**To:** Design
**Subject:** Kick-off, small humanoid robot kit

Technical colleges and hobby clubs want a walking robot that students can build, program and repair themselves. We will offer a small servo-driven humanoid with 22 driven axes, sold as a kit, 200 a year.

**What it does**
- Replays stored motions: walks, stands on one leg, waves, bows, kicks, and gets up from the floor.
- Carries 50 g on each hand. It need not grip.
- Runs half an hour on its own 6 V battery.

**Limits**
- Standing straight with arms down: at most 330 mm high, 260 mm wide and 140 mm deep, to fit the clubs' lockers.
- 1.9 kg with battery.

**Use and safety**
- Indoors, dry, on flat smooth floors.
- It will fall over. Anything heavy it carries must stay put at 20 g.
- One push by hand must cut all drives, whatever the software is doing.
- After a normal switch-off it must not topple.
- A lead plugged in wrongly must not do damage.
- Students assemble it, and change a servo, with hand tools.

**Must connect to**
- Our programming lead, which ends in a 3.5 mm jack plug.
- The clubs' chargers, which have XT60 connectors.

**Cost**
- Parts at most €1,600 a kit.
- Dedicated tooling at most €5,000 for the whole product.

**Who makes it**
We are a small kit maker with assembly benches and an electronics test corner. Our regular suppliers cover injection moulding, die and sand casting, milling, turning, sheet metal, 3D printing, gears, springs, rubber, circuit boards and surface finishing. Catalogue parts are welcome.

---

**What the joints must hold**

1. **Axes and torques.** The 22 axes are a waist that bows, a shoulder girdle that turns, four in each arm and six in each leg. I estimate 0.49 kg for the trunk, 0.30 kg for each arm and 0.53 kg for each leg, about 2.1 kg or 21 N in all.
   - One-leg stand, stance hip: the trunk and arms hang 29 mm from the hip and the free leg 58 mm. 9.81 × (1.09 × 0.029 + 0.527 × 0.058) = 0.61 N·m, or 0.64 with 50 g on each hand.
   - Level arm with 50 g: about 0.24 N·m at the shoulder.
   - Getting up, a quarter of the weight on each hand: 5.2 N × 82 mm = 0.43 N·m at the elbow. A straight arm would ask 5.2 N × 167 mm = 0.87 N·m of the shoulder, above its rated 0.65, so the hands must push within 125 mm of its axis, measured level.
   - Deep squat, both knees sharing 1.54 kg at 54 mm: 0.41 N·m each.

2. **One servo for all axes but the hip roll.** I take a 60 g metal-geared servo, 1.3 N·m at stall and 550°/s at 6 V. Such servos are sold by stall torque, so I rate them at half, 0.65 N·m. A servo of half that torque in the arms would be rated 0.33, less than the elbow needs while the robot gets up. One type for these 20 axes also means one spare for them. At the hip roll it would fall short: I estimate 0.69 N·m at the stance hip in mid-stride. The two servos there need at least 2 × 0.69 × 1.1 = 1.52 N·m at stall, which leaves a tenth for my estimate. I take the same case and motor geared lower, for 1.6 N·m and 430°/s, rated 0.80. Steel shafts tell them from the others' brass. They cost a second spare.

**Fitting six leg axes under 330 mm**

3. **Crossed pairs.** Shoulder, hip and ankle each need roll and pitch. I lay two servos flat across each other, with their axes 20.4 mm apart: one 20 mm case width plus 0.4 mm play. Standing one servo on end adds 39 − 20 = 19 mm a block. With hip and ankle, the height goes from 295.6 to 334 mm.

4. **Leg yaw in the foot.** A yaw servo above the hip adds its 35 mm case and 7.4 mm horn. The foot would sink about 8 mm in return, and the robot would stand at 330 mm with nothing in hand. So the yaw servo stands in the foot, 24.5 mm ahead of the ankle.

5. **Hip spacing and soles.** Hips 58 mm apart leave 14 mm between the knees' screw heads. Wider hips would raise the stance hip's torque, which has only a sixth in hand. The soles are 126 × 73 × 2.5 mm. Their inner edges lie 7.5 mm from the midline, so a small lean brings the weight over one foot.

**Keeping side loads off the splines**

6. **Forks with two supports.** If a link hung on its horn alone, each step would bend the hip pitch spline with about 0.6 N·m. A second pivot 45 mm away turns that into 14 N. It is a 4 mm shoulder screw in an acetal bush, screwed tight against a clinch nut. The fork floats 0.45 mm each way, which takes up scatter in the folds.

7. **Joints without a far pivot.** Each foot turns on an acetal ring of 40 mm diameter, and the girdle on a 2.5 mm acetal sheet. A chosen steel shim sets their play to 0.05 mm. The forearm hangs on its twist servo's brass shaft. With elbow and twist both at stall, that shaft sees 1,300 / 13.9 mm³ = 94 MPa in bending and 47 in torsion, together 124 MPa. Half-hard C360 yields at about 310 MPa, soft C360 at about 124, so the supplier must confirm the temper.

**Brackets without moulds**

8. **Folded sheet.** There are 31 bracket designs, so €5,000 allows about €160 each. That rules out moulds and castings. Milling forks from solid wastes most of each block. I use 5052-H32 aluminium, 1.2 mm thick except in the soles, laser cut, folded over a 1.2 mm radius and anodised. Holes mark the right-angled folds. Tapped holes in the 1.2 mm sheet are drawn out into collars, for 2 mm of thread. At stall a horn screw of the hip roll carries 1.6 / (4 × 0.008) = 50 N.

9. **Fewer designs.** Hips and shoulders share cradles, and all six blocks share two lids. The foot brackets and the outer shin plates fit either side. The sole turns over.

10. **Holding a servo without ears.** Two long M2 screws clamp the gear cover to the bracket. At 250 N each and friction of 0.2 they slip at 2 × 250 × 0.2 × 9.2 mm = 0.9 N·m, below stall. One screw into a brass insert at the tail adds 250 × 0.2 × 24.4 mm = 1.2 N·m. The sum of 2.1 exceeds every stall, but the plastic cover creeps, so the lasting grip must be measured. Every servo gets one or two tail screws, except the foot yaw, where I expect the sole to slip on the floor at about 0.3 N·m.

**Power, stopping and switching off**

11. **Battery.** Five AA nickel-metal hydride cells give 6 V and 2.3 Ah. At an estimated mean of 4.3 A that is 32 minutes. The 73 × 15 × 52 mm pack slides in from behind under the chest's top, behind a screwed gate. An XT60 plug in the right flank serves robot and charger.

12. **Stop.** A red rocker in the middle of the back opens the servo supply without the processor. When the robot lies on its back, the tied bundles above this rocker stand 3 mm further out and keep the floor off it, but no finger reaches it. So a second rocker, in series, takes the place of one hole in the chest plate. It stands 4.5 mm proud. Two posts, 5.6 mm high with their screw heads, keep the floor off it when the robot lies on its front, or the robot would switch itself off and could not get up. The 32 mm between them leave room for a finger. The servos have no brakes, so a normal run ends in a squat. There the hip blocks stand 0.5 mm above the ankle blocks and settle on them when power goes.

13. **Leads.** One board lies in the pelvis, with two headers of 11 plugs. Ribbed shrouds refuse a plug that is turned round or one pin over. The battery and switch plugs are keyed. Leg and arm leads run in wrapped bundles to the back plate, and the arm bundle's loop is the slack for waist, girdle and shoulder. The programming jack opens through a hole in the chest plate. Dry indoor use needs no seals or covers.

**Making**
- Brackets: laser cut, draw the collars, fold, tap, anodise. Plates and soles stay flat.
- Bushes and foot rings: turned acetal. Girdle glide: cut from acetal sheet.
- Plug shrouds: printed in resin, as 400 a year do not pay for a mould.
- Controller board: from the circuit-board supplier. Battery pads: cut from foam.
- Bought: servos, horns, pack, connectors, switches, screws, clinch nuts, shims, spacers and ties.

**Assembly**
1. We press in nuts and bushes; the student centres the servos.
2. Fit the servos into cradles and lids, and close the blocks.
3. Build the feet, choosing each shim so that the joint just turns freely.
4. Join thighs, shins and ankles round their servos, and build the arms.
5. Fit the waist servo and deck in the pelvis, close the back plate, snap in both switches, screw on the front one's posts and hang the legs.
6. Plug in the leads, then fit chest, girdle and arms.
7. Tie the bundles, slide in the pack, check each joint alone and store each servo's zero offset.

For service, a block comes out of its forks by its horns and pivot screws, at the ankle once the outer shin plate is off, and four screws then open it. A full bow uncovers the plugs and the fuse.

**Check against the brief**
- The buyer's answer on weight and the quotes for parts and tooling hold up the release.
- 22 axes: met.
- Size: met, 295.6 of 330 mm high, 233.5 of 260 over the elbow screws, 126 of 140 deep over the soles.
- 1.9 kg: missed, about 2.1 kg. The servos alone weigh 1.32 kg. Taking 0.2 kg from the other 0.8 kg would cost stiffness or running time, so I ask the buyer: will 2.3 kg do? That leaves a fifth on the 0.8 kg, which I only estimate.
- 50 g on each hand: met at the shoulder (0.24 of 0.65 N·m) and at the stance hip, which I estimate at 0.69 of 0.80 N·m in mid-stride. The routine only passes through that pose. At 2.3 kg it would ask about 0.74, so I must redo this sum with the kit's true weight.
- Stored motions and getting up: to be tested. Walking and getting up are not in the model's routine yet. Some joint ranges let limbs meet, so the motions must keep them apart.
- 6 V: met. Half an hour: to be tested. The 32 minutes need the full 2.3 Ah, which the cells hardly give at 4.3 A before the robot parks at 5.3 V. If they fall short, it needs cells of higher capacity.
- One-push stop: met. Either rocker cuts all drives while the robot stands; the front one is free when it lies on its back, and the rear one when it lies on its front. A robot stopped in mid-motion falls.
- No toppling after switch-off: to be tested.
- Falls and 20 g: to be tested. A hard fall on a hand may cost a twist servo's gears, and one on the front may bend the chest plate behind the rocker's posts. Should either happen, the twist needs steel gears, or the plate a stiffener.
- Wrong plugging: to be tested. Ribs and keys refuse a plug that is turned round or one pin over, but a servo plugged into another's place still fits, and moves the wrong joint. That can drive limbs into each other, so after the build the controller's software, which is not in the model yet, must hold back the stored motions until the student has seen each joint move alone, by a few degrees about its servo's middle, and confirmed it. It cannot sense a changed servo, so the instructions have the student begin every servo change by clearing the confirmations. All servos share the pulse for the middle, so a wrong plug makes none jump to another joint's angle.
- Programming lead and charger: met.
- Hand tools: met for the student. Nothing locates the brackets exactly, hence the stored offsets.
- Parts cost: not costed; quotes for parts and tooling must come before release. One servo type for all axes but the hip roll, shared brackets and catalogue hardware serve it.
- Tooling cost: not costed. Cut and folded sheet, turned acetal and printed shrouds serve it.

design.py (build123d, millimetres) builds the pieces and their assembly, and ends with product, the parts list, where each made piece names the folder of its shop programs. Its other words: bodies: what moves as one, the first standing still; joins: how the copies of a body hold; joints: a tree, each at 0 in the pose drawn; cables: drawn only; order: each copy with the way it comes from, and how far; show: about six seconds of the product at work; yearly: how many are made in a year; spec: the ratings, loads, sizes and flows of such a product; drives: what moves each axis; tools: tool points with their payload; balances: it walks, flies, swims or balances. Part 1 of 3:

FILE: design.py
"""A 22-axis biped kit of radio-control servos in folded, gold-anodised aluminium brackets."""

import math
from collections import defaultdict
from dataclasses import dataclass, replace

from build123d import *


X, Y, Z = Vector(1, 0, 0), Vector(0, 1, 0), Vector(0, 0, 1)  # to the robot's left, backward, up

# Sheet
T = 1.2
BEND_R = 1.2
B = BEND_R + T  # from a fold's outer corner to where the wall is flat
SOLE_T = 2.5
FOLD_HOLE, FOLD_PITCH = 1.6, 9.5  # the row of holes that marks each fold
TAP, CLEAR = 2, 2.2  # M2 frame screws, at 0.1 N m and with thread lock
COLLAR_D, COLLAR_H = TAP + T, 0.8  # each tapped hole is drawn out to one diameter of thread
CLINCH_HOLE, CLINCH_PRESS = 4.2, 0.05  # seat of an M3 self-clinching nut, and its grip in the sheet that flows into its knurl
TIP_ROOM = COLLAR_H + 0.4  # between a servo and a wall that screws come through
FOLD_PLAY = 0.25  # between a servo and each of two folded walls
CASE_PLAY = 0.4  # between a servo and the floor, bridge or servo that lies along it: its boss and screws alone place it
NEST_PLAY = 0.15  # on each side of a folded piece that goes between the walls of another; its screws draw the walls in
LOW_HEAD = {2: (4, 0.6), 2.5: (5, 0.8)}  # across and high, of the screws that lie under a cheek or over the cells

# Servo: the standard 39 x 20 case as sold for robots, without ears; 23-tooth spline of 5.8
SERVO_L, SERVO_W, SERVO_H, SERVO_R = 39, 20, 35, 1.5
HALF = SERVO_W / 2  # also from the output to the near end
TAIL = SERVO_L - HALF
BOSS_D, BOSS_HOLE = 12, 12.2
SPLINE_D, SPLINE_ROOT, SPLINE_TEETH, SPLINE_TOP, SPLINE_THREAD, SHAFT_DEPTH = 5.8, 5.3, 23, 5.4, 6, 4
SLOT_W = 6.2  # lets the spline into a one-piece fork
COVER_H, BOTTOM_H = 11, 5.5  # gear cover and bottom shell
POST_IN, POST_HOLE, POST_DEPTH = 3.5, 2.1, 19  # the solid posts in the case's corners take its M2 case screws: four from below, and two from above beside the output
MOUNTS = [(POST_IN - HALF, k * (HALF - POST_IN)) for k in (-1, 1)]  # the upper two, exchanged for longer ones, clamp bracket and cover to the middle shell
# The case also has two flush brass inserts at the tail, on which a bracket is clamped metal to metal against the servo's torque
INSERT_X, INSERT_DEPTH = 23.5, 4.5
TAIL_MOUNTS = [(INSERT_X, y) for _, y in MOUNTS]
EAR_END, EAR_EDGE = INSERT_X + 3.5, 3  # the ear by which a short flange reaches one tail screw
PORT_W, PORT_IN, PORT_UP = 8, 4, 5  # the lead leaves from the corner of a notch in the bottom shell's near edge, toward the end or the bottom

# Horn and far pivot, measured from the servo's mounting face
HORN_GAP = 2  # between the servo's plate and the cheek: the cheek's collars pass 0.6 over the case screws' heads
CHEEK_AT = T + HORN_GAP
HORN_AT = CHEEK_AT + T
HORN_AF, HORN_T, HORN_PCD, HORN_SINK, HORN_WEB = 22, 3, 16, 1, 1
HORN_FACE = HORN_AT + HORN_T
HUB_D, HUB_HOLE = 8.6, 9
HORN_SCREWS = [(i * HORN_PCD / 2 / math.sqrt(2), j * HORN_PCD / 2 / math.sqrt(2)) for i in (-1, 1) for j in (-1, 1)]
CENTRE_HOLE = 5.6  # for the head of the horn's centre screw
CHEEK_R, LUG_R = 11.5, 6
STEP_D, STEP_L, STEP_THREAD, STEP_HEAD_D, STEP_HEAD_H = 4, 3, 4.5, 7, 1.8  # DIN 923 shoulder screw M3 x 3
CLINCH_SHANK = 0.9  # the shoulder tightens on its end, inside the wall's hole
PIVOT_HOLE, BUSH_PRESS, BUSH_BORE, BUSH_CHAMFER, FLANGE_D, KNEE_FLANGE_D, FLANGE_T = 5.5, 0.05, STEP_D + 0.1, 0.2, 9, 13, 0.5
FLOAT = 0.45  # each way along the pivot, for the scatter of both brackets' folds and of the horn's seat
PIVOT_GAP = FLANGE_T + FLOAT
BUSH_L = CLINCH_SHANK + STEP_L - T - 2 * FLOAT  # it stands proud of its cheek, so that the screw's head meets acetal only

# Thrust bearings of feet and girdle. A steel shim between the spline's end and the horn sets each one's play, and takes up 0.35 each way
# of shaft, horn and sheets: the thinnest is fitted with which the joint still turns freely when its centre screw is tight
GLIDE_T, THRUST_PLAY = 2.5, 0.05
SHIM_D, SHIM_BORE, SHIM = 5, 2.6, GLIDE_T + THRUST_PLAY - HORN_GAP

# Axes, standing straight
ANKLE_Z, SHIN, THIGH, CROSS, TRUNK, NECK = 38.5, 73.5, 60.5, SERVO_W + CASE_PLAY, 66, 48.5
KNEE_Z = ANKLE_Z + SHIN
HIP_Z = KNEE_Z + THIGH
ANKLE_ROLL_Z, HIP_ROLL_Z = ANKLE_Z + CROSS, HIP_Z - CROSS
WAIST_Z = HIP_ROLL_Z + TRUNK
SHOULDER_Z = WAIST_Z + NECK
HIP_X, SHOULDER_X, YAW_Y, GIRDLE_Y = 29, 78, -24.5, 19
UPPER_ARM, TWIST_X, ELBOW_Y, HAND_L = 85, 3, -4, 82

# Two-servo block, from its roll axis: inner faces of its walls, and of the forks that turn on it
NEAR, FAR = -HALF - FOLD_PLAY, TAIL + FOLD_PLAY
MID = (NEAR + FAR) / 2
NEAR_HORN, FAR_HORN = NEAR - CHEEK_AT, FAR + CHEEK_AT
NEAR_PIVOT, FAR_PIVOT = NEAR - T - PIVOT_GAP, FAR + T + PIVOT_GAP
BESIDE = HALF + CASE_PLAY  # from a servo's output to a wall along its flank
LID_Z, FLOOR_Z = HALF + TIP_ROOM, -CROSS - BESIDE
LID_SCREWS = [(MID + i * 15.8, MID + j * 13.5) for i in (-1, 1) for j in (-1, 1)]
LIP_REACH = 12.8  # from the middle of the lid to the edge of each lip

# Leg, from the knee
SHIN_IN, SHIN_OUT = NEAR_HORN - CHEEK_AT, FAR_PIVOT + T + PIVOT_GAP
KNEE_SCREWS = [(-18.5, 16), (-8, 16)]
SHIN_SCREWS = [(-12, -26), (-3.5, -21), (6, -26)]
SHIN_BRIDGE_Z, SHIN_BRIDGE_BACK = -15.5, 9
KNEE_PASS, KNEE_PASS_D, KNEE_TIE = (3, 16.5), 6, (-3, 16.5)  # the knee's lead crosses the thigh's outer cheek in the bottom of its notch, and is tied there

# Foot, from the floor under the ankle
FOOT_Z = SOLE_T + HORN_FACE + SHIM  # the yaw servo's mounting face
HOOD_X = HALF + TIP_ROOM
BASE_X = HOOD_X + 2 * T + NEST_PLAY
HOOD_Z = FOOT_Z + SERVO_H
HOOD_SCREWS = [(YAW_Y - 7, FOOT_Z + 4), (YAW_Y, FOOT_Z + 8.5), (YAW_Y + 7, FOOT_Z + 4)]
DISC_D, RING_BORE, RING_CHAMFER = 40, 31.6, 0.3
RING_H = FOOT_Z - 2 * T - SOLE_T - THRUST_PLAY  # under the robot's weight the ring stands on the sole: the spline only turns it
RING_SCREWS = [(i * 16.5, j * 7) for i in (-1, 1) for j in (-1, 1)]

# Arm, from the shoulder's pitch axis and from the elbow
ELBOW_TOP = HALF + TIP_ROOM  # underside of the elbow bracket
TWIST_Z = -UPPER_ARM + ELBOW_TOP + T + HORN_FACE
ARM_BACK = HALF + TIP_ROOM
CLIP_X, CLIP_W = TWIST_X + MID, 17
CLIP_SCREWS = [(CLIP_X - 4.5, -37), (CLIP_X + 4.5, -37)]
ELBOW_OUT = FAR + 1
ELBOW_IN = ELBOW_OUT - SERVO_H - 4  # room for the pivot screw's tip
ARM_TIE = (1.5, -42)  # the hole in the inner cheek by which the arm's leads are tied
HAND_IN, HAND_OUT, HAND_BACK = ELBOW_IN - T - PIVOT_GAP, ELBOW_OUT + CHEEK_AT, 7.8

# Trunk
CHEST_X = 46.3
SHELF_Z = WAIST_Z + BESIDE
HATCH_LEFT, HATCH_RIGHT, HATCH_Y = 7.5, -28, 0  # the shelf is open over the plugs and the fuse
WAIST_SERVO_X, WAIST_PIVOT_X = CHEST_X - CHEEK_AT, -CHEST_X + PIVOT_GAP + T
CHEST_HOLE, CHEST_PITCH, CHEST_ROWS = 10.5, 17.4, (205.5, 219)
DECK_Z, SEAM_Z = 200, 182.5  # the chest plate laps over the deck's lugs down to the seam
LUG_IN, LUG_OUT = 25, 45
DECK_SCREWS = [(-34.5, 189.5), (34.5, 189.5)]
SHELF_SCREWS = [(-35, SHELF_Z - 5.5), (35, SHELF_Z - 5.5)]
TIE_X, TIE_Z, TIE_SPAN, TIE_W, TIE_T, WRAP_D = 35, 211, 15, 2.5, 0.9, 6.4  # one tie a side holds the leg's and the arm's bundle
GIRDLE_Z, GIRDLE_WEB = SHOULDER_Z - 6, 43  # top and half length of the web
CHEST_Z = GIRDLE_Z - HORN_AT - SHIM  # underside of the chest's top
CHEST_FRONT, CHEST_BACK = NEAR_HORN - T, 33
CELLS, CELL_PITCH, CELL_D, PACK_L, SLEEVE_R = 5, 14.5, 15, 52, 1.5  # the largest AA cells (IEC HR6, 14.5 x 50.5), with their tabs and sleeve
PACK_W = (CELLS - 1) * CELL_PITCH + CELL_D
PACK_Y, PACK_TOP = CHEST_FRONT + 0.4, CHEST_Z - HORN_T - 0.5  # the cells pass 2 over the pelvis's fold in a full bow, and miss it at any angle
STRAP_X, STRAP_Y, STRAP_W, STRAP_Z = PACK_W / 2 + 0.6, 12, 14, PACK_TOP - CELL_D - T
STRAP_SCREWS = [(-31, STRAP_Y), (31, STRAP_Y)]
FLARE, FLARE_L = 25, 6  # the strap's walls open backward, and lead the pack in
GATE_Y, GATE_W, GATE_DROP = PACK_Y + PACK_L + 0.6, 30, 7.5  # the pack slides out backward when its gate is off
GATE_SCREWS = [(-10, STRAP_Z - 4.3), (10, STRAP_Z - 4.3)]
PAD_L, PAD_W, PAD_T, PAD_X = 36, 12, 5, 19  # the pack squeezes the pads by 30%

# Stop switch: a KCD11 snap-in rocker in the middle of the open back, under the deck
STOP_Z, STOP_HOLE, STOP_BEZEL, STOP_DEPTH, STOP_BARB = 193.8, (13.6, 9), (15, 10.5, 1.5), 10, 0.5
STOP_TABS, STOP_TAB_L, ROCKER = (-3.5, 3.5), 5, (10, 6.6)
FRONT_STOP_AT = (-1.5 * CHEST_PITCH, CHEST_ROWS[1])  # a second one, in place of the chest plate's upper right hole
GUARD_SCREWS, GUARD_H = [(-36.3, CHEST_ROWS[1]), (0, CHEST_ROWS[1])], 4  # posts beside it: their screws' heads stand 1.1 over the rocker, and keep the floor off it

# Controller board, from its middle
BOARD_L, BOARD_FRONT, BOARD_REAR, BOARD_R, BOARD_T, BOARD_Y, SPACER_H = 86, -23.2, 21, 2, 1.6, 9, 2.5
LAMP_AT, LINK_X = (-CHEST_PITCH / 2 + 0.3, -18), -1.5 * CHEST_PITCH  # lamp and PC jack, at two holes of the chest plate
LINK_NOTCH, NOTCH_R = (4.6, 1.5), 0.5  # under the barrel of the SJ1-3523N jack, whose mouth comes level with the chest plate's face
BOARD_HOLES = [(-38.5, -17.5), (-38.5, 0), (11, 16.5), (38.5, -17.5), (38.5, 16.5)]
PIN_PITCH, PIN, PIN_DRILL, PIN_TAIL, PIN_H, HEADER_ROWS, HEADER_H, PLUG_H = 2.54, 0.64, 1, 2.7, 6, 11, 2.5, 14  # 2.54 mm servo connector
PLUG_T, PLUG_KEY = 2.4, 0.9  # Sanwa Z plug: the two corners of one face are chamfered
SHROUD_WALL, SHROUD_PLAY, SHROUD_H = 1, 0.15, 9
HEADERS = [(-8, 5.4), (-8, 15.5)]  # across the open back, the front one first
POWER_PITCH, POWER_PIN, POWER_LEG, POWER_DRILL = 7.2, 3.5, 2.5, 2.7  # XT60 connector, side entry
POWER_W, POWER_H, POWER_KEY, POWER_WALL, POWER_FACE, POWER_DEPTH, POWER_L = 15.6, 8.2, 2.6, 0.9, 16.4, 7.5, 8.3  # POWER_FACE: from the soldered legs to the mouth
POWER_TABS, POWER_SLOT = [(-6.75, 6), (6.75, 6)], (0.6, 1.7)  # two soldered tabs take the plug's push and pull
POWER_AT = (POWER_FACE - BOARD_L / 2, 11.5)  # its mouth is in the right flank, where no fall reaches it
PH_PITCH, PH_PIN, PH_DRILL, PH_BODY, PH_WALL, PH_OFF, PH_H, PH_DEPTH, PH_MATED = 2, 0.5, 0.75, (5.9, 4.5), 0.5, 0.55, 6, 4.5, 8  # JST PH connector; PH_OFF: from its pins to its middle
STOP_SOCKET_AT, STOP_SOCKET_HOLE = (0, -11.8), 10  # the stop switch's socket hangs under the board, through a hole in the deck
FRONT_SOCKET_AT = (-18, -5)  # the front switch's socket stands on the board, under the shelf's hatch
GRIP = 0.04  # a plug's contacts are this much narrower than their pins


# Sheet-metal features

def level(z):
    """Drawn in x and y; the wall rises from z."""
    return Plane.XY.offset(z)


def side(x):
    """Drawn in y and z; the wall lies to the left of x."""
    return Plane.YZ.offset(x)


def front(y):
    """Drawn in x and z; the wall lies in front of y."""
    return Plane.XZ.offset(-y)


def outline(*corners, mode=Mode.ADD):
    """A polygon of corners (u, v), or (u, v, radius)."""
    points = [Vector(*c[:2]) for c in corners]
    if sum(a.cross(b).Z for a, b in zip(points, points[1:] + points[:1])) < 0:
        return outline(*corners[::-1], mode=mode)
    face = Face(Wire.make_polygon(points))
    for point, corner in zip(points, corners):
        if corner[2:]:
            face = face.fillet_2d(corner[2], [face.vertices().sort_by_distance(point)[0]])
    add(face, mode=mode)


def both_sides(*corners):
    """The corners of one half, and their mirror image."""
    return [*corners, *[(-u, *rest) for u, *rest in corners[::-1]]]


def holes(diameter, *places):
    with Locations(*places):
        Circle(diameter / 2, mode=Mode.SUBTRACT)


def spline_slot(at, toward):
    with Locations(Pos(*at) * Rot(0, 0, toward)):
        Rectangle(CHEEK_R + 2, SLOT_W, align=(Align.MIN, Align.CENTER), mode=Mode.SUBTRACT)


def round_horn(*centres):
    return [(x + u, y + v) for x, y in centres for u, v in HORN_SCREWS]


def collars(face, way, places):
    """Tapped collars on a wall's face. way: 1 along the face's normal, -1 against it."""
    with BuildSketch(face) as rings:
        with Locations(*places):
            Circle(COLLAR_D / 2)
        holes(TAP, *places)
    extrude(rings.sketch, amount=COLLAR_H, dir=face.z_dir * way)


def horn_seat(at, slot=None, centre=HUB_HOLE):
    """The hole for a horn's hub, and its four tapped holes."""
    holes(centre, at)
    holes(TAP, *round_horn(at))
    if slot is not None:
        spline_slot(at, slot)


def servo_seat(at, tail, slot=False, inserts=()):
    """The hole for a servo's gear boss, and those for its two upper case screws and its tail screws. tail: the angle at which its motor end lies."""
    holes(BOSS_HOLE, at)
    holes(CLEAR, *[Vector(*at) + Vector(*m).rotate(Axis.Z, tail) for m in (*MOUNTS, *inserts)])
    if slot:
        spline_slot(at, tail + 180)


def fold(start, end, one, other, pitch=FOLD_PITCH):
    """A right-angled fold with its row of holes, along the outer corner from start to end. one, other: the ways in which its two walls leave it."""
    start, end = Vector(start), Vector(end)
    length, along = (end - start).length, (end - start).normalized()
    centre = start + (one + other) * B
    section = Face(Wire.make_polygon([centre - one * BEND_R, centre - one * B, centre - one * B + along * length, centre - one * BEND_R + along * length]))
    bend = Solid.revolve(section, 90, Axis(centre, one.cross(other)))
    count = int((length - 5) // pitch) + 1
    for k in range(count):
        spot = centre + along * (length / 2 + (k - (count - 1) / 2) * pitch)
        bend -= Solid.make_cone(FOLD_HOLE / 2 - 0.35, FOLD_HOLE / 2 + 0.35, B + 0.6, Plane(spot, x_dir=along, z_dir=-one - other))  # folding flares each hole
    add(bend)


def flare(start, end, way, out):
    """A wall's end, bent outward. start, end: along the edge of its inner face. way: in which the wall runs."""
    section = Face(Wire.make_polygon([Vector(start), Vector(end), Vector(end) + out * T, Vector(start) + out * T]))
    axis = Axis(Vector(start) + out * B, way.cross(out))
    add(Solid.revolve(section, FLARE, axis))
    add(Solid.extrude(section.rotate(axis, FLARE), (way * math.cos(math.radians(FLARE)) + out * math.sin(math.radians(FLARE))) * FLARE_L))


def other_hand(piece):
    with BuildPart() as mirrored:
        mirror(piece, about=Plane.XZ)
    return mirrored.part


# Two-servo blocks of shoulder, hip and ankle

def cradle(inner, outer, output, vents):
    """A U that holds the pitch servo, with lips that lie on the lid. output: the wall that carries the servo. vents: the other wall's holes, by size."""
    top, bottom = LID_Z + T - BEND_R, FLOOR_Z + BEND_R
    first, last = -9, 28
    with BuildPart() as piece:
        with BuildSketch(level(FLOOR_Z - T)):
            outline((inner + BEND_R, first), (outer - BEND_R, first), (outer - BEND_R, last), (inner + BEND_R, last))
            with Locations(((inner + outer) / 2, MID)):
                RectangleRounded(30, 28, 11, mode=Mode.SUBTRACT)
        extrude(amount=T)
        for wall, way in ((inner, X), (outer, -X)):
            corner = wall - way.X * T
            with BuildSketch(side(min(wall, corner))):
                outline((first, top), (first, top - 1), (-6.5, top - 1.5), (-1.5, 2.5, 2), (-1.5, -5, 2), (-HALF, -12.5, 2), (-HALF, bottom), (last, bottom),
                        (last, -12, 2), (20.5, -5, 2), (20.5, 2.5, 2), (25.5, top - 1.5), (last, top - 1), (last, top))
                holes(4.5, (MID - 5.2, 5.4), (MID + 5.2, 5.4))
                holes(13, (MID, -6))
                if wall == output:
                    servo_seat((0, -CROSS), 0, slot=True, inserts=TAIL_MOUNTS)
                    holes(12, (18, -CROSS))
                else:
                    holes(CLINCH_HOLE, (0, -CROSS))
                    for diameter, places in vents.items():
                        holes(diameter, *places)
            extrude(amount=T)
            root, edge = wall + way.X * BEND_R, MID - way.X * LIP_REACH
            with BuildSketch(level(LID_Z + T)):
                outline((root, first), (edge, first, 2), (edge, last, 2), (root, last))
                holes(CLEAR, *[s for s in LID_SCREWS if (MID - s[0]) * way.X > 0])
            extrude(amount=T)
            fold((corner, first, FLOOR_Z - T), (corner, last, FLOOR_Z - T), way, Z)
            fold((corner, first, LID_Z + 2 * T), (corner, last, LID_Z + 2 * T), way, -Z)
    return piece.part


def make_cradle_a():
    return cradle(NEAR, FAR, output=FAR, vents={4.5: [(8.5, -23.5), (15.5, -23.5), (23.5, -23.5)], 3.5: [(-6.5, -24)], 1.8: [(19.5, -19)]})


def make_cradle_b():
    return other_hand(make_cradle_a())


def make_left_ankle_cradle():
    return cradle(NEAR_HORN, FAR_PIVOT, output=NEAR_HORN, vents={2.4: [(19, -22.5)], 1.6: [(-6, -26), (24, -26)]})


def make_right_ankle_cradle():
    return other_hand(make_left_ankle_cradle())


def make_lid_a():
    """Closes a cradle, and holds the roll servo between its flanges."""
    first, last, top = NEAR + BEND_R + 0.1, FAR - BEND_R - 0.1, LID_Z - BEND_R
    skirt = [(first, top), (last, top), (last, 5), (last - 3, 2, 2)]
    vents = [(11, 5), (17, 5), (23, 5)]
    with BuildPart() as lid:
        with BuildSketch(level(LID_Z)):
            outline((first, NEAR + BEND_R), (last, NEAR + BEND_R), (last, FAR - BEND_R), (first, FAR - BEND_R))
            holes(22, (MID, MID))
            holes(TAP, *LID_SCREWS)
        extrude(amount=T)
        collars(level(LID_Z), -1, LID_SCREWS)
        with BuildSketch(front(NEAR)):
            outline(*skirt, (8, 2, 2), (4.5, -LUG_R, 3), (-4.5, -LUG_R, 3), (first, 2, 3))
            holes(CLINCH_HOLE, (0, 0))
            holes(1.4, *vents)
        extrude(amount=T)
        with BuildSketch(front(FAR + T)):
            outline(*skirt, (17, 2, 2), (15, -9.5, 3), (first, -9.5, 2))
            servo_seat((0, 0), 0, slot=True, inserts=TAIL_MOUNTS[1:])
            holes(1.4, vents[1])
        extrude(amount=T)
        for corner, way in ((NEAR - T, Y), (FAR + T, -Y)):
            fold((first, corner, LID_Z + T), (last, corner, LID_Z + T), way, -Z, pitch=7.5)
    return lid.part


def make_lid_b():
    return other_hand(make_lid_a())


def make_pivot_bush(flange=FLANGE_D):
    """Pressed into a fork's cheek from inside; it turns on the pivot screw's shoulder, and carries none of the screw's pull."""
    bore, sleeve = BUSH_BORE / 2, (PIVOT_HOLE + BUSH_PRESS) / 2
    with BuildPart() as bush:
        with BuildSketch(Plane.XZ):
            outline((bore, 0), (flange / 2, 0), (flange / 2, FLANGE_T), (sleeve, FLANGE_T), (sleeve, BUSH_L - BUSH_CHAMFER), (sleeve - BUSH_CHAMFER, BUSH_L), (bore, BUSH_L))
        revolve(axis=Axis.Z)
    return bush.part


def make_knee_bush():
    return make_pivot_bush(KNEE_FLANGE_D)


# Leg

def make_left_thigh():
    """A cranked fork: the knee servo lies over its floor, and its cheeks reach up to the hip."""
    bottom, first, last = -BESIDE + BEND_R, -28, -3
    below = [(-5, 35, 3), (-TAIL, 11, 2), (-TAIL, bottom), (9, bottom, 2), (11, -5, 2), (11, 9.5, 2), (3, 18, 2), (12, 27, 3)]
    with BuildPart() as thigh:
        with BuildSketch(level(-BESIDE - T)):
            outline((NEAR_HORN + BEND_R, first), (FAR_PIVOT - BEND_R, first), (FAR_PIVOT - BEND_R, last), (NEAR_HORN + BEND_R, last))
        extrude(amount=T)
        with BuildSketch(side(NEAR_HORN - T)):
            outline(*below, (12, THIGH + 4, 3), (8, THIGH + 8.2, 2), (-8, THIGH + 8.2, 2), (-CHEEK_R, THIGH + 4, 3), (-CHEEK_R, THIGH - 5, 3), (-5, THIGH - 13, 3))
            horn_seat((0, THIGH), slot=90)
            servo_seat((0, 0), 180, inserts=TAIL_MOUNTS)
            holes(CLEAR, *KNEE_SCREWS)
        extrude(amount=T)
        collars(side(NEAR_HORN), 1, round_horn((0, THIGH)))
        with BuildSketch(side(FAR_PIVOT)):
            outline(*below, (12, THIGH - 5, 3), (3, THIGH + 4.3, 3), (-5, THIGH + 4.3, 4))
            holes(PIVOT_HOLE, (0, THIGH))
            holes(CLINCH_HOLE, (0, 0))
            holes(CLEAR, *KNEE_SCREWS)
            holes(KNEE_PASS_D, KNEE_PASS)
            holes(3, KNEE_TIE)
        extrude(amount=T)
        for corner, way in ((NEAR_HORN - T, X), (FAR_PIVOT + T, -X)):
            fold((corner, first, -BESIDE - T), (corner, last, -BESIDE - T), way, Z, pitch=8)
    return thigh.part


def make_right_thigh():
    return other_hand(make_left_thigh())


def make_knee_bridge():
    """Spans the knee servo and braces the thigh's cheeks; its round folds lead it in between them."""
    half, first, last, top = (FAR_PIVOT - NEAR_HORN) / 2 - NEST_PLAY, -25.5, -4, 19.5
    with BuildPart() as bridge:
        with BuildSketch(level(BESIDE)):
            outline(*both_sides((half - B, first), (half - B, last)))
            holes(14, (-8.5, (first + last) / 2), (8.5, (first + last) / 2))
        extrude(amount=T)
        for corner, way in ((-half, X), (half, -X)):
            with BuildSketch(side(min(corner, corner + way.X * T))):
                outline((first, BESIDE + B), (first, 14.5), (-21, top, 1), (last, top, 2), (last, BESIDE + B))
                holes(TAP, *KNEE_SCREWS)
            extrude(amount=T)
            collars(side(corner + way.X * T), way.X, KNEE_SCREWS)
            fold((corner, first, BESIDE), (corner, last, BESIDE), way, Z, pitch=12)
    return bridge.part


def make_outer_shin_plate():
    relief = [(17, -20, 3), (SHIN_BRIDGE_BACK, SHIN_BRIDGE_Z, 2), (SHIN_BRIDGE_BACK, -2, 3)]  # behind the leg's bundle: it passes the knee's lead in a full squat
    with BuildPart() as plate:
        with BuildSketch(side(-T / 2)):
            outline((0, 7.5, 4.5), (-16, -10, 2), (-16, -28, 2), (-5, -39, 3), (-5, -SHIN - 5.5, 3), (5, -SHIN - 5.5, 3), (17, -52, 3), *relief)
            holes(PIVOT_HOLE, (0, 0), (0, -SHIN))
            holes(CLEAR, *SHIN_SCREWS)
        extrude(amount=T)
    return plate.part


def make_left_inner_shin_plate():
    with BuildPart() as plate:
        with BuildSketch(side(-T / 2)):
            outline((-9, 0), (-16, -10, 2), (-16, -28, 2), (-5, -39, 3), (-5, -SHIN), (7, -SHIN), (17, -52, 3), (17, -10, 3), (9, 0))
            with Locations((0, 0), (0, -SHIN)):
                Circle(CHEEK_R)
            horn_seat((0, 0))
            horn_seat((0, -SHIN))
            holes(CLEAR, *SHIN_SCREWS)
        extrude(amount=T)
        collars(side(T / 2), 1, round_horn((0, 0), (0, -SHIN)))
    return plate.part


def make_right_inner_shin_plate():
    return other_hand(make_left_inner_shin_plate())


def make_shin_bridge():
    half, first, last, root = (SHIN_OUT - SHIN_IN) / 2, -15, SHIN_BRIDGE_BACK, SHIN_BRIDGE_Z - B
    with BuildPart() as bridge:
        with BuildSketch(level(SHIN_BRIDGE_Z - T)):
            outline(*both_sides((half - B, first), (half - B, last)))
        extrude(amount=T)
        for corner, way in ((-half, X), (half, -X)):
            with BuildSketch(side(min(corner, corner + way.X * T))):
                outline((first, root), (first, -29, 2), (last, -29, 2), (last, root))
                holes(TAP, *SHIN_SCREWS)
            extrude(amount=T)
            collars(side(corner + way.X * T), way.X, SHIN_SCREWS)
            fold((corner, first, SHIN_BRIDGE_Z), (corner, last, SHIN_BRIDGE_Z), way, -Z, pitch=14)
    return bridge.part


def make_foot_hood():
    """Straddles the yaw servo; its upright cheek takes the horn of the ankle's roll servo."""
    first, last, top = YAW_Y - 10, -17.5, HOOD_Z - BEND_R
    with BuildPart() as hood:
        with BuildSketch(level(HOOD_Z)):
            outline(*both_sides((HOOD_X - BEND_R, first), (HOOD_X - BEND_R, NEAR_HORN - B)))
        extrude(amount=T)
        for corner, way in ((-HOOD_X - T, X), (HOOD_X + T, -X)):
            with BuildSketch(side(min(corner, corner + way.X * T))):
                outline((first, top), (last, top), (YAW_Y + 9.7, top - 2), (YAW_Y + 9.7, FOOT_Z + 1.3), (first, FOOT_Z + 1.3))
                holes(12, (YAW_Y, 35))
                holes(4.8, (YAW_Y - 5, 25.5), (YAW_Y + 5, 25.5))
                holes(TAP, *HOOD_SCREWS)
            extrude(amount=T)
            collars(side(corner + way.X * T), way.X, HOOD_SCREWS)
            fold((corner, first, HOOD_Z + T), (corner, last, HOOD_Z + T), way, -Z)
        with BuildSketch(front(NEAR_HORN)):
            outline(*both_sides((8.2, HOOD_Z + B), (11, ANKLE_ROLL_Z - 5, 3), (11, ANKLE_ROLL_Z + 5, 3), (5, ANKLE_ROLL_Z + 11, 1)))
            horn_seat((0, ANKLE_ROLL_Z), slot=90)
        extrude(amount=T)
        collars(front(NEAR_HORN), -1, round_horn((0, ANKLE_ROLL_Z)))
        fold((-8.2, NEAR_HORN, HOOD_Z), (8.2, NEAR_HORN, HOOD_Z), -Y, Z)
    return hood.part


def make_foot_base():
    """A channel under the yaw servo that runs back under the ankle and rises to its roll pivot."""
    half, floor, first, last = BASE_X, FOOT_Z - T, YAW_Y - 18, 28
    root = floor + B
    with BuildPart() as base:
        with BuildSketch(level(floor)):
            outline(*both_sides((half - B, first), (half - B, FAR_PIVOT - BEND_R)))
            servo_seat((0, YAW_Y), -90)  # its tail stands free: the sole slips on the floor at 0.3 N m, before the case screws do
            holes(12, (0, 3), (0, 19))
        extrude(amount=T)
        for corner, way in ((-half, X), (half, -X)):
            with BuildSketch(side(min(corner, corner + way.X * T))):
                outline((first, root), (first, root + 1.5), (YAW_Y - 10, 22, 1), (YAW_Y + 9.7, 22, 1), (-11, 15, 2), (last, 15, 1), (last, root))
                holes(CLEAR, *HOOD_SCREWS)
            extrude(amount=T)
            fold((corner, first, floor), (corner, last, floor), way, Z, pitch=14)
        with BuildSketch(front(FAR_PIVOT + T)):
            outline(*both_sides((9, root), (9, ANKLE_ROLL_Z - 12, 5), (5, ANKLE_ROLL_Z + 5.5, 4)))
            holes(PIVOT_HOLE, (0, ANKLE_ROLL_Z))
        extrude(amount=T)
        fold((-9, FAR_PIVOT + T, floor), (9, FAR_PIVOT + T, floor), -Y, Z)
    return base.part


def make_foot_disc():
    with BuildPart() as disc:
        with BuildSketch():
            Circle(DISC_D / 2)
            servo_seat((0, 0), -90)
            holes(CLEAR, *RING_SCREWS)
        extrude(amount=T)
    return disc.part


def make_foot_ring():
    """The thrust ring on which the foot turns on its sole."""
    with BuildPart() as ring:
        with BuildSketch():
            Circle(DISC_D / 2)
            Circle(RING_BORE / 2, mode=Mode.SUBTRACT)
        extrude(amount=RING_H)
        chamfer(ring.edges().filter_by(GeomType.CIRCLE).group_by(Axis.Z)[0], RING_CHAMFER)
        with Locations(*RING_SCREWS):
            Hole(TAP / 2)
    return ring.part


def make_sole():
    """From the yaw axis; turned over for the right foot."""
    with BuildPart() as sole:
        with BuildSketch(level(-SOLE_T / 2)):
            outline((-21.5, -22, 3), (-10.5, -47, 3), (28.5, -47, 3), (51.5, -23, 3), (51.5, 37, 3), (30, 79, 3), (-10.5, 79, 3), (-21.5, 50, 3))
            holes(13, (-1, -36), (-2.5, 68))
            holes(17, (21.5, -35), (20, 65))
            holes(20, (38, -14), (38, 14.5), (33, 41.5))
            horn_seat((0, 0), centre=CENTRE_HOLE)
        extrude(amount=SOLE_T)
    return sole.part


# Arm

def make_left_upper_arm():
    """A channel behind the twist servo, whose sides rise as a fork over the shoulder block."""
    top, bottom, root, edge = TWIST_Z + SERVO_H - 1.5, TWIST_Z + 2, ARM_BACK - BEND_R, -2.5
    first, last, tail = TWIST_X - 10, TWIST_X + 18, TWIST_X + EAR_END
    with BuildPart() as arm:
        with BuildSketch(front(ARM_BACK + T)):
            outline((NEAR_PIVOT + BEND_R, top), (FAR_HORN - BEND_R, top), (FAR_HORN - BEND_R, TWIST_Z + BEND_R), (NEAR_PIVOT + BEND_R, TWIST_Z + BEND_R))
            holes(TAP, *CLIP_SCREWS)
            holes(15, (MID + 0.5 - 9, -51), (MID + 0.5 + 9, -51))
        extrude(amount=T)
        collars(front(ARM_BACK), 1, CLIP_SCREWS)
        with BuildSketch(side(FAR_HORN)):
            outline((root, bottom), (root, 0), (-9, -6), (edge, -14, 3), (edge, bottom + 3, 1), (edge + 3, bottom))
            Circle(CHEEK_R)
            horn_seat((0, 0), slot=90)
            holes(1.2, *[(edge + 2, -18 - 4 * k) for k in range(11)])
        extrude(amount=T)
        collars(side(FAR_HORN), -1, round_horn((0, 0)))
        with BuildSketch(side(NEAR_PIVOT - T)):
            outline((root, bottom), (root, -2, 3), (3, LUG_R, 4), (-7, LUG_R, 5), (edge, -14, 5), (edge, bottom + 3, 1), (edge + 3, bottom))
            holes(PIVOT_HOLE, (0, 0))
            holes(3.5, ARM_TIE)
        extrude(amount=T)
        with BuildSketch(level(TWIST_Z - T)):
            outline((first, root), (first, -9.5, 5), (last, -9.5, 3), (last, EAR_EDGE), (tail, EAR_EDGE, 2), (tail, root))
            servo_seat((TWIST_X, 0), 0, inserts=TAIL_MOUNTS[1:])  # the ear lies behind and under the servo
        extrude(amount=T)
        for corner, way in ((NEAR_PIVOT - T, X), (FAR_HORN + T, -X)):
            fold((corner, ARM_BACK + T, top), (corner, ARM_BACK + T, bottom), way, -Y, pitch=8)
        fold((first, ARM_BACK + T, TWIST_Z - T), (tail, ARM_BACK + T, TWIST_Z - T), Z, -Y)
    return arm.part


def make_right_upper_arm():
    return other_hand(make_left_upper_arm())


def make_arm_clip():
    """Hooks over the top of the twist servo."""
    half, top, lip, leg = CLIP_W / 2, TWIST_Z + SERVO_H, -HALF - FOLD_PLAY, ARM_BACK + T
    with BuildPart() as clip:
        with BuildSketch(level(top)):
            outline(*both_sides((half, lip + BEND_R), (half, leg - BEND_R)))
            holes(12, (0, 0.5))
        extrude(amount=T)
        with BuildSketch(front(lip)):
            outline(*both_sides((half, top - BEND_R), (half, top - 7.5, 3.5)))
            holes(1.6, (-4, top - 4.5), (4, top - 4.5))
        extrude(amount=T)
        with BuildSketch(front(leg + T)):
            outline(*both_sides((half, top - BEND_R), (half, top - 10.5, 2)))
            holes(CLEAR, *[(x - CLIP_X, z) for x, z in CLIP_SCREWS])
        extrude(amount=T)
        for corner, way in ((lip - T, Y), (leg + T, -Y)):
            fold((-half, corner, top + T), (half, corner, top + T), way, -Z, pitch=8)
    return clip.part


def make_left_elbow_bracket():
    """Hangs on the twist horn, and holds the elbow servo between its flanges."""
    root, first = ELBOW_TOP - BEND_R, -HALF
    ear = [(20, EAR_EDGE), (EAR_END, EAR_EDGE, 2), (EAR_END, root - 0.5, 2), (20, root - 0.5)]  # flat on the servo's tail
    with BuildPart() as bracket:
        with BuildSketch(level(ELBOW_TOP)):
            outline((ELBOW_IN + BEND_R, first), (ELBOW_OUT - BEND_R, first), (ELBOW_OUT - BEND_R, 20), (20, 20, 3), (0, 13, 3), (ELBOW_IN + BEND_R, 13))
            horn_seat((TWIST_X, -ELBOW_Y), centre=CENTRE_HOLE)
        extrude(amount=T)
        collars(level(ELBOW_TOP), -1, round_horn((TWIST_X, -ELBOW_Y)))
        with BuildSketch(side(ELBOW_OUT)):
            outline((first, root), (first, -9.5, 3), (15, -9.5, 3), *ear, (20, root))
            servo_seat((0, 0), 0, slot=True, inserts=TAIL_MOUNTS[1:])
        extrude(amount=T)
        with BuildSketch(side(ELBOW_IN - T)):
            outline((first, root), (first, 4, 2), (-4, -LUG_R, 4), (4, -LUG_R, 4), (13, 4, 2), (13, root))
            holes(CLINCH_HOLE, (0, 0))
        extrude(amount=T)
        fold((ELBOW_OUT + T, first, ELBOW_TOP + T), (ELBOW_OUT + T, 20, ELBOW_TOP + T), -X, -Z)
        fold((ELBOW_IN - T, first, ELBOW_TOP + T), (ELBOW_IN - T, 13, ELBOW_TOP + T), X, -Z, pitch=8)
    return bracket.part


def make_right_elbow_bracket():
    return other_hand(make_left_elbow_bracket())


def make_left_hand():
    """An open paddle with turned-up edges, forked over the elbow servo."""
    first, last, middle = HAND_IN + BEND_R, HAND_OUT - BEND_R, (HAND_IN + HAND_OUT) / 2
    top, bottom, root, edge = -14.5, -HAND_L + B + 0.6, HAND_BACK - BEND_R, -2
    with BuildPart() as hand:
        with BuildSketch(front(HAND_BACK + T)):
            outline((first, top), (last, top), (last, -HAND_L + B), (first, -HAND_L + B))
            with Locations((middle, -37.5)):
                RectangleRounded(35, 38, 15, mode=Mode.SUBTRACT)
            holes(16, (middle - 9.3, -67), (middle + 9.3, -67))
        extrude(amount=T)
        with BuildSketch(side(HAND_OUT)):
            outline((root, bottom), (root, 0), (-10, -5), (edge, -22, 4), (edge, bottom + 3, 1), (edge + 3, bottom))
            Circle(CHEEK_R)
            horn_seat((0, 0), slot=90)
        extrude(amount=T)
        collars(side(HAND_OUT), -1, round_horn((0, 0)))
        with BuildSketch(side(HAND_IN - T)):
            outline((root, bottom), (root, LUG_R, 5), (-7, LUG_R, 5), (edge, -22, 5), (edge, bottom + 3, 1), (edge + 3, bottom))
            holes(PIVOT_HOLE, (0, 0))
        extrude(amount=T)
        with BuildSketch(level(-HAND_L)):
            outline((first + 0.6, root), (first + 0.6, edge, 3), (last - 0.6, edge, 3), (last - 0.6, root))
        extrude(amount=T)
        for corner, way in ((HAND_IN - T, X), (HAND_OUT + T, -X)):
            fold((corner, HAND_BACK + T, top), (corner, HAND_BACK + T, bottom), way, -Y)
        fold((first + 0.6, HAND_BACK + T, -HAND_L), (last - 0.6, HAND_BACK + T, -HAND_L), Z, -Y, pitch=8)
    return hand.part


def make_right_hand():
    return other_hand(make_left_hand())


# Trunk, from the floor

ARCH, HEEL = (LUG_IN, 194.5, 3), (LUG_IN, 165, 2)  # between the lugs that carry the hips
FLANK = [(LUG_OUT, 198, 1), (39.5, 202, 2), (39.5, SHELF_Z - 6.5, 2)]


def make_pelvis():
    """The holed chest plate, folded back at the top into a shelf over the waist servo."""
    root, half, top, rear, tail = SHELF_Z - BEND_R, WAIST_SERVO_X - BEND_R, SHELF_Z + T, FAR_PIVOT - B, EAR_END
    with BuildPart() as pelvis:
        with BuildSketch(front(CHEST_FRONT)):
            outline(*both_sides(ARCH, (LUG_IN, SEAM_Z), (LUG_OUT, SEAM_Z), *FLANK, (LUG_OUT, root - 1), (LUG_OUT, root)))
            holes(CHEST_HOLE, *[(k * CHEST_PITCH, z) for k in (-1.5, -0.5, 0.5, 1.5) for z in CHEST_ROWS if (k * CHEST_PITCH, z) != FRONT_STOP_AT])
            holes(CLEAR, *DECK_SCREWS)
            holes(TAP, *GUARD_SCREWS)
            with Locations(FRONT_STOP_AT):
                Rectangle(*STOP_HOLE, mode=Mode.SUBTRACT)
        extrude(amount=T)
        collars(front(CHEST_FRONT), -1, GUARD_SCREWS)
        with BuildSketch(level(SHELF_Z)):
            outline((WAIST_PIVOT_X + BEND_R, CHEST_FRONT + BEND_R), (half, CHEST_FRONT + BEND_R), (half, rear), (HATCH_LEFT, rear, 1), (HATCH_LEFT, HATCH_Y, 3),
                    (HATCH_RIGHT, HATCH_Y, 3), (HATCH_RIGHT, rear), (WAIST_PIVOT_X + BEND_R, rear))
            holes(20, (26, MID))
        extrude(amount=T)
        with BuildSketch(side(WAIST_SERVO_X)):
            outline((-10.5, root), (-10.5, WAIST_Z - 9.5, 3), (16, WAIST_Z - 9.5, 3), (16, WAIST_Z + EAR_EDGE), (tail, WAIST_Z + EAR_EDGE, 2), (tail, root))
            servo_seat((0, WAIST_Z), 0, inserts=TAIL_MOUNTS[1:])
        extrude(amount=T)
        with BuildSketch(side(WAIST_PIVOT_X - T)):
            outline((-8, root), (-8, WAIST_Z - LUG_R, 5), (8, WAIST_Z - LUG_R, 5), (8, root))
            holes(CLINCH_HOLE, (0, WAIST_Z))
        extrude(amount=T)
        for x, z in SHELF_SCREWS:
            with BuildSketch(front(FAR_PIVOT)):
                outline((x - 5, root), (x - 5, z - 3.5, 2), (x + 5, z - 3.5, 2), (x + 5, root))
                holes(TAP, (x, z))
            extrude(amount=T)
            collars(front(FAR_PIVOT - T), 1, [(x, z)])
            fold((x - 5, FAR_PIVOT, top), (x + 5, FAR_PIVOT, top), -Y, -Z)
        fold((-half, CHEST_FRONT - T, top), (half, CHEST_FRONT - T, top), Y, -Z)
        fold((WAIST_SERVO_X + T, -10.5, top), (WAIST_SERVO_X + T, tail, top), -X, -Z)
        fold((WAIST_PIVOT_X - T, -8, top), (WAIST_PIVOT_X - T, 8, top), X, -Z)
    return pelvis.part


def make_back_plate():
    """Carries the hips' rear pivots, and the stop switch in a tongue between them; the leads come out through its notch."""
    tongue = [(10.5, STOP_Z - 7.5, 2), (10.5, ARCH[1], 2)]
    with BuildPart() as plate:
        with BuildSketch(front(FAR_PIVOT + T)):
            outline(*both_sides(*tongue, ARCH, HEEL, (HIP_X - LUG_R, HIP_ROLL_Z - LUG_R, 5), (HIP_X + LUG_R, HIP_ROLL_Z - LUG_R, 4), (LUG_OUT, 165, 3), *FLANK[:2], (39.5, SHELF_Z - 1, 2),
                                (30.5, SHELF_Z - 1, 2), (30.5, DECK_Z + 2.5, 5)))
            holes(PIVOT_HOLE, (-HIP_X, HIP_ROLL_Z), (HIP_X, HIP_ROLL_Z))
            holes(CLEAR, *DECK_SCREWS, *SHELF_SCREWS)
            holes(3, *[(i * TIE_X, TIE_Z + j * TIE_SPAN / 2) for i in (-1, 1) for j in (-1, 1)])
            with Locations((0, STOP_Z)):
                Rectangle(*STOP_HOLE, mode=Mode.SUBTRACT)  # the panel cut-out of a KCD11 rocker
        extrude(amount=T)
    return plate.part


def make_deck():
    """Carries the controller board; its two front lugs reach down to the hips' horns."""
    half, root, first, last = 44.4, DECK_Z - B, -9, 27
    lug = [(LUG_IN, root), HEEL, (HIP_X - 11, HIP_ROLL_Z + 5, 2), (HIP_X - 11, HIP_ROLL_Z - 5, 2), (HIP_X - 5, HIP_ROLL_Z - 11, 1), (HIP_X + 5, HIP_ROLL_Z - 11, 1),
           (HIP_X + 10, HIP_ROLL_Z - 6, 2), (LUG_OUT, HIP_ROLL_Z - 6, 2), (LUG_OUT, root - 4, 2), (half - B, root)]
    with BuildPart() as deck:
        with BuildSketch(level(DECK_Z - T)):
            outline(*both_sides((half - B, NEAR_HORN + BEND_R), (half - B, FAR_PIVOT - B)))
            holes(TAP, *[(x, BOARD_Y + y) for x, y in BOARD_HOLES])
            holes(STOP_SOCKET_HOLE, Vector(*STOP_SOCKET_AT) + Y * BOARD_Y)
        extrude(amount=T)
        collars(level(DECK_Z - T), -1, [(x, BOARD_Y + y) for x, y in BOARD_HOLES])
        for out, (x, z) in zip((-1, 1), DECK_SCREWS):
            with BuildSketch(front(NEAR_HORN)):
                outline(*[(out * u, *rest) for u, *rest in lug])
                horn_seat((out * HIP_X, HIP_ROLL_Z), slot=-90)
                holes(TAP, (x, z))
            extrude(amount=T)
            collars(front(NEAR_HORN), -1, [(x, z), *round_horn((out * HIP_X, HIP_ROLL_Z))])
            with BuildSketch(front(FAR_PIVOT)):
                outline((x - 6, root), (x - 6, z - 4, 3), (x + 6, z - 4, 3), (x + 6, root))
                holes(TAP, (x, z))
            extrude(amount=T)
            collars(front(FAR_PIVOT - T), 1, [(x, z)])
            fold((out * LUG_IN, NEAR_HORN - T, DECK_Z), (out * (half - B), NEAR_HORN - T, DECK_Z), Y, -Z)
            fold((x - 6, FAR_PIVOT, DECK_Z), (x + 6, FAR_PIVOT, DECK_Z), -Y, -Z)
        for corner, way in ((-half, X), (half, -X)):
            with BuildSketch(side(min(corner, corner + way.X * T))):
                outline((first, root), (first, DECK_Z - 6.5, 2), (last, DECK_Z - 6.5, 2), (last, root))
            extrude(amount=T)
            fold((corner, first, DECK_Z), (corner, last, DECK_Z), way, -Z)
    return deck.part


def make_chest():
    """The battery box: a top that takes the girdle's horn, a front panel, and two arms down to the waist."""
    half, root, first, last, top = CHEST_X - BEND_R, CHEST_Z - BEND_R, -12, 22, CHEST_Z + T
    shoulders = [(last, 238, 3), (last, root), (first, root)]
    with BuildPart() as chest:
        with BuildSketch(level(CHEST_Z)):
            outline(*both_sides((half, CHEST_FRONT + BEND_R), (half, last + 2), (half - 8, CHEST_BACK, 3)))
            horn_seat((0, GIRDLE_Y))
            holes(TAP, *STRAP_SCREWS)
        extrude(amount=T)
        collars(level(top), 1, [*STRAP_SCREWS, *round_horn((0, GIRDLE_Y))])
        with BuildSketch(front(CHEST_FRONT)):
            outline(*both_sides((CHEST_X + T, root), (CHEST_X + T, 243, 3), (42, SHELF_Z + 5.5, 3)))
        extrude(amount=T)
        with BuildSketch(side(CHEST_X)):
            outline(*shoulders, (first, WAIST_Z - 5, 3), (-5, WAIST_Z - CHEEK_R, 1), (5, WAIST_Z - CHEEK_R, 1), (CHEEK_R, WAIST_Z - 5, 3))
            horn_seat((0, WAIST_Z), slot=-90)
        extrude(amount=T)
        collars(side(CHEST_X), -1, round_horn((0, WAIST_Z)))
        with BuildSketch(side(-CHEST_X - T)):
            outline(*shoulders, (first, 234, 3), (-4, WAIST_Z - LUG_R, 4), (4, WAIST_Z - LUG_R, 4))
            holes(PIVOT_HOLE, (0, WAIST_Z))
        extrude(amount=T)
        fold((-half, CHEST_FRONT - T, top), (half, CHEST_FRONT - T, top), Y, -Z)
        for corner, way in ((-CHEST_X - T, X), (CHEST_X + T, -X)):
            fold((corner, first, top), (corner, last, top), way, -Z)
    return chest.part

def make_battery_strap():
    """A loop round the cells. Its floor runs back under all five, and folds down there as their lead-in and the gate's seat."""
    first, last, half, lip = STRAP_Y - STRAP_W / 2, STRAP_Y + STRAP_W / 2, STRAP_X - BEND_R, 27
    mouth, low, high = last + 1.5, STRAP_Z + B, CHEST_Z - B
    with BuildPart() as strap:
        with BuildSketch(level(STRAP_Z)):
            outline(*both_sides((half, first), (half, last), (half - 3, last + 5), (half - 3, GATE_Y - B)))
            holes(5, *STRAP_SCREWS)  # for the screws and their driver
        extrude(amount=T)
        with BuildSketch(front(GATE_Y)):
            outline(*both_sides((half - 3, STRAP_Z - BEND_R), (half - 3, STRAP_Z - GATE_DROP, 2)))
            holes(TAP, *GATE_SCREWS)
        extrude(amount=T)
        collars(front(GATE_Y - T), 1, GATE_SCREWS)
        fold((3 - half, GATE_Y, STRAP_Z + T), (half - 3, GATE_Y, STRAP_Z + T), -Y, -Z, pitch=CELL_PITCH * 3)
        for out, screw in zip((-1, 1), STRAP_SCREWS):
            corner = out * (STRAP_X + T)
            with BuildSketch(side(min(corner, out * STRAP_X))):
                outline((first, low), (mouth, low), (mouth, high), (first, high))
            extrude(amount=T)
            flare((out * STRAP_X, mouth, low), (out * STRAP_X, mouth, high), Y, X * out)
            with BuildSketch(level(CHEST_Z - T)):
                outline((out * half, first), (out * lip, first, 2), (out * lip, last, 2), (out * half, last))
                holes(CLEAR, screw)
            extrude(amount=T)
            fold((corner, first, STRAP_Z), (corner, last, STRAP_Z), X * -out, Z)
            fold((corner, first, CHEST_Z), (corner, last, CHEST_Z), X * -out, -Z)
    return strap.part


def make_battery_gate():
    with BuildPart() as gate:
        with BuildSketch(front(GATE_Y + T)):
            outline(*both_sides((GATE_W / 2, STRAP_Z - GATE_DROP, 2), (GATE_W / 2, STRAP_Z + 11, 3)))
            holes(CLEAR, *GATE_SCREWS)
        extrude(amount=T)
    return gate.part


def make_battery_pad():
    with BuildPart() as pad:
        with BuildSketch():
            RectangleRounded(PAD_W, PAD_L, 2)
        extrude(amount=PAD_T)
    return pad.part


def make_glide():
    """The girdle lies and turns on it, all round the spline. The strap screws' collars keep it in its place by two ears; the head servo's tail screws swing round its front."""
    with BuildPart() as glide:
        with BuildSketch():
            outline(*both_sides((7.5, -1.5, 4), (18, 7.5, 4), (21, 17, 2), (27.5, 17, 2), (27.5, STRAP_Y - 4, 2), (36, STRAP_Y - 4, 2), (36, 21, 3), (17, CHEST_BACK, 4)))
            holes(23.5, (0, GIRDLE_Y))
            holes(COLLAR_D + 0.2, *STRAP_SCREWS)
        extrude(amount=GLIDE_T)
    return glide.part


def make_girdle():
    """A channel that carries the head servo between two tabs, and a shoulder block between its rails at each end."""
    root, z, tab = GIRDLE_Z + BEND_R, SHOULDER_Z, HALF + FOLD_PLAY
    first, last = -2, 11
    crest = [(42, z + 10.5, 2), (35, z + 5, 2)]
    with BuildPart() as girdle:
        with BuildSketch(level(GIRDLE_Z - T)):
            outline(*both_sides((GIRDLE_WEB, NEAR_PIVOT + BEND_R), (GIRDLE_WEB, FAR_HORN - BEND_R)))
            servo_seat((0, GIRDLE_Y), -90, inserts=TAIL_MOUNTS)
            for out in (-1, 1):
                outline((out * (tab - BEND_R), first - T), (out * 26.5, first - T, 1), (out * 26.5, last + T, 1), (out * (tab - BEND_R), last + T), mode=Mode.SUBTRACT)
        extrude(amount=T)
        with BuildSketch(front(NEAR_PIVOT)):
            outline(*both_sides((SHOULDER_X + 2, root, 3), (SHOULDER_X + 6, z + 1, 4), (SHOULDER_X - 3.5, z + 10.5, 2), *crest))
            holes(PIVOT_HOLE, (-SHOULDER_X, z), (SHOULDER_X, z))
        extrude(amount=T)
        with BuildSketch(front(FAR_HORN + T)):
            outline(*both_sides((SHOULDER_X, root), (SHOULDER_X, z + 10.5), *crest))
            with Locations((-SHOULDER_X, z), (SHOULDER_X, z)):
                Circle(CHEEK_R)
            horn_seat((SHOULDER_X, z), slot=0)
            horn_seat((-SHOULDER_X, z), slot=180)
        extrude(amount=T)
        collars(front(FAR_HORN), 1, round_horn((-SHOULDER_X, z), (SHOULDER_X, z)))
        for corner, way in ((NEAR_PIVOT - T, Y), (FAR_HORN + T, -Y)):
            fold((-GIRDLE_WEB, corner, GIRDLE_Z - T), (GIRDLE_WEB, corner, GIRDLE_Z - T), way, Z)
        for corner, way in ((-tab - T, X), (tab + T, -X)):
            with BuildSketch(side(min(corner, corner + way.X * T))):
                outline((first, root), (last, root), (last, z + 8, 5), (first, z + 8, 5))
            extrude(amount=T)
            fold((corner, first, GIRDLE_Z - T), (corner, last, GIRDLE_Z - T), way, Z)
    return girdle.part


def board_corners(inset=0):
    """Counter-clockwise, from the jack's notch."""
    half, first, last = BOARD_L / 2 - inset, BOARD_FRONT + inset, BOARD_REAR - inset
    one, other, floor = LINK_X - LINK_NOTCH[0] / 2 - inset, LINK_X + LINK_NOTCH[0] / 2 + inset, first + LINK_NOTCH[1]
    return [(one, first), (one, floor, NOTCH_R), (other, floor, NOTCH_R), (other, first), (half, first, BOARD_R), (half, last, BOARD_R), (-half, last, BOARD_R), (-half, first, BOARD_R)]


def make_controller_board():
    with BuildPart() as board:
        with BuildSketch():
            outline(*board_corners())
            holes(CLEAR, *BOARD_HOLES)
            with Locations(STOP_SOCKET_AT, FRONT_SOCKET_AT), GridLocations(PH_PITCH, 0, 2, 1):
                Circle(PH_DRILL / 2, mode=Mode.SUBTRACT)
            with Locations(Pos(*POWER_AT) * Rot(0, 0, 90)):
                with GridLocations(POWER_PITCH, 0, 2, 1):
                    Circle(POWER_DRILL / 2, mode=Mode.SUBTRACT)
                with Locations(*POWER_TABS):
                    SlotOverall(*POWER_SLOT[::-1], rotation=90, mode=Mode.SUBTRACT)
            with Locations(*HEADERS), GridLocations(PIN_PITCH, PIN_PITCH, HEADER_ROWS, 3):
                Circle(PIN_DRILL / 2, mode=Mode.SUBTRACT)
        extrude(amount=BOARD_T)
    return board.part


def make_header_shroud():
    """Its walls keep a plug from going on one pin over; its ribs stand in the plug's chamfers, and refuse one that is turned round."""
    across, along, rib = 3 * PIN_PITCH + 2 * SHROUD_PLAY, HEADER_ROWS * PIN_PITCH + 2 * SHROUD_PLAY, PLUG_KEY - 0.1
    with BuildPart() as shroud:
        with BuildSketch():
            Rectangle(across + 2 * SHROUD_WALL, along + 2 * SHROUD_WALL)
            Rectangle(across, along, mode=Mode.SUBTRACT)
        extrude(amount=SHROUD_H)
        chamfer(shroud.faces().sort_by(Axis.Z)[-1].inner_wires()[0].edges(), 0.4)
        with BuildSketch(level(HEADER_H)):
            with GridLocations(0, PIN_PITCH, 1, HEADER_ROWS):
                for k in (-1, 1):
                    outline((k * across / 2, PLUG_T / 2), (k * across / 2, PLUG_T / 2 - rib), (k * (across / 2 - rib), PLUG_T / 2))
        extrude(amount=SHROUD_H - HEADER_H - 0.5)
    return shroud.part


# Bought parts

def spline(play=0):
    steps = 2 * SPLINE_TEETH
    outline(*[tuple(Vector(((SPLINE_D, SPLINE_ROOT)[k % 2] + play) / 2, 0).rotate(Axis.Z, 360 * k / steps))[:2] for k in range(steps)])


def make_servo_case():
    """The origin is where the output leaves the mounting face."""
    with BuildPart() as case:
        with BuildSketch(Plane.XZ):
            outline((-HALF, 0), (-HALF, -SERVO_H), (TAIL, -SERVO_H), (TAIL, -3.5), (TAIL - 3, 0))
        extrude(amount=HALF, both=True)
        fillet(case.edges(), SERVO_R)
        with BuildSketch(level(BOTTOM_H - SERVO_H), level(-COVER_H)):  # seams of the three shells
            with Locations((MID, 0)):
                Rectangle(SERVO_L + 2, SERVO_W + 2)
                RectangleRounded(SERVO_L - 0.6, SERVO_W - 0.6, SERVO_R - 0.3, mode=Mode.SUBTRACT)
        extrude(amount=0.4, mode=Mode.SUBTRACT)
        with BuildSketch(level(-SERVO_H)):  # the sunk heads of the lower case screws
            with Locations((MID, 0)), GridLocations(SERVO_L - 2 * POST_IN, SERVO_W - 2 * POST_IN, 2, 2):
                Circle(1.9)
                Circle(1.5, mode=Mode.SUBTRACT)
                Rectangle(1.8, 0.4)
                Rectangle(0.4, 1.8)
        extrude(amount=0.8, mode=Mode.SUBTRACT)
        with Locations((-HALF, 0, -SERVO_H)):  # the lead's port
            Box(2 * PORT_IN, PORT_W, 2 * PORT_UP, mode=Mode.SUBTRACT)
        Cylinder(BOSS_D / 2, T, align=(Align.CENTER, Align.CENTER, Align.MIN))
        Cylinder(SPLINE_D / 2 + 0.05, 2 * SHAFT_DEPTH, mode=Mode.SUBTRACT)
        with Locations(*MOUNTS):
            CounterBoreHole(TAP / 2, POST_HOLE / 2, COVER_H, POST_DEPTH)
        with Locations(*TAIL_MOUNTS):
            Hole(TAP / 2, INSERT_DEPTH)
    return case.part


def make_servo_output():
    with BuildPart() as output:
        with BuildSketch(level(-SHAFT_DEPTH + 0.05)):
            Circle(SPLINE_D / 2)
        extrude(amount=SHAFT_DEPTH + T)
        with BuildSketch(level(T + 0.05)):
            spline()
        extrude(amount=SPLINE_TOP - T - 0.05)
        with Locations((0, 0, SPLINE_TOP)):
            Hole(2.5 / 2, SPLINE_THREAD)
    return output.part


def make_servo_horn():
    """In the servo's coordinates: its hub reaches through the cheek to the spline."""
    with BuildPart() as horn:
        with BuildSketch(level(HORN_AT)):
            RegularPolygon(HORN_AF / 2, 8, major_radius=False, rotation=22.5)
            holes(CLEAR, *HORN_SCREWS)
            with PolarLocations(9.6, 8, 22.5):
                Circle(0.9, mode=Mode.SUBTRACT)
            with PolarLocations(7, 4):
                Circle(1.1, mode=Mode.SUBTRACT)
        extrude(amount=HORN_T)
        with BuildSketch(level(HORN_AT)):
            Circle(HUB_D / 2)
        extrude(amount=-(HORN_AT - T - 0.4))
        with BuildSketch(level(SPLINE_TOP)):
            spline(0.02)
        extrude(amount=-SPLINE_TOP, mode=Mode.SUBTRACT)
        with BuildSketch(level(HORN_FACE)):
            with Locations(*HORN_SCREWS):
                Circle(2.1)
        extrude(amount=-HORN_SINK, mode=Mode.SUBTRACT)
        with Locations((0, 0, HORN_FACE)):
            CounterBoreHole(2.7 / 2, 3.2, HORN_FACE - SPLINE_TOP - HORN_WEB)
    return horn.part


def make_screw(d, length, low=False):
    """ISO 7045 pan head, or a low head."""
    head, high = (LOW_HEAD if low else {2: (4, 1.6), 2.5: (5, 2.1)})[d]
    with BuildPart() as screw:
        with BuildSketch(Plane.XZ):
            outline((0, -length), (0.38 * d, -length), (d / 2, 0.12 * d - length), (d / 2, 0), (head / 2, 0), (head / 2, 0.45 * high), (0.3 * head, high), (0, high))
        revolve(axis=Axis.Z)
        with BuildSketch(level(high)):
            Rectangle(0.5 * head, 0.12 * head)
            Rectangle(0.12 * head, 0.5 * head)
        extrude(amount=-high / 2, mode=Mode.SUBTRACT)
    return screw.part
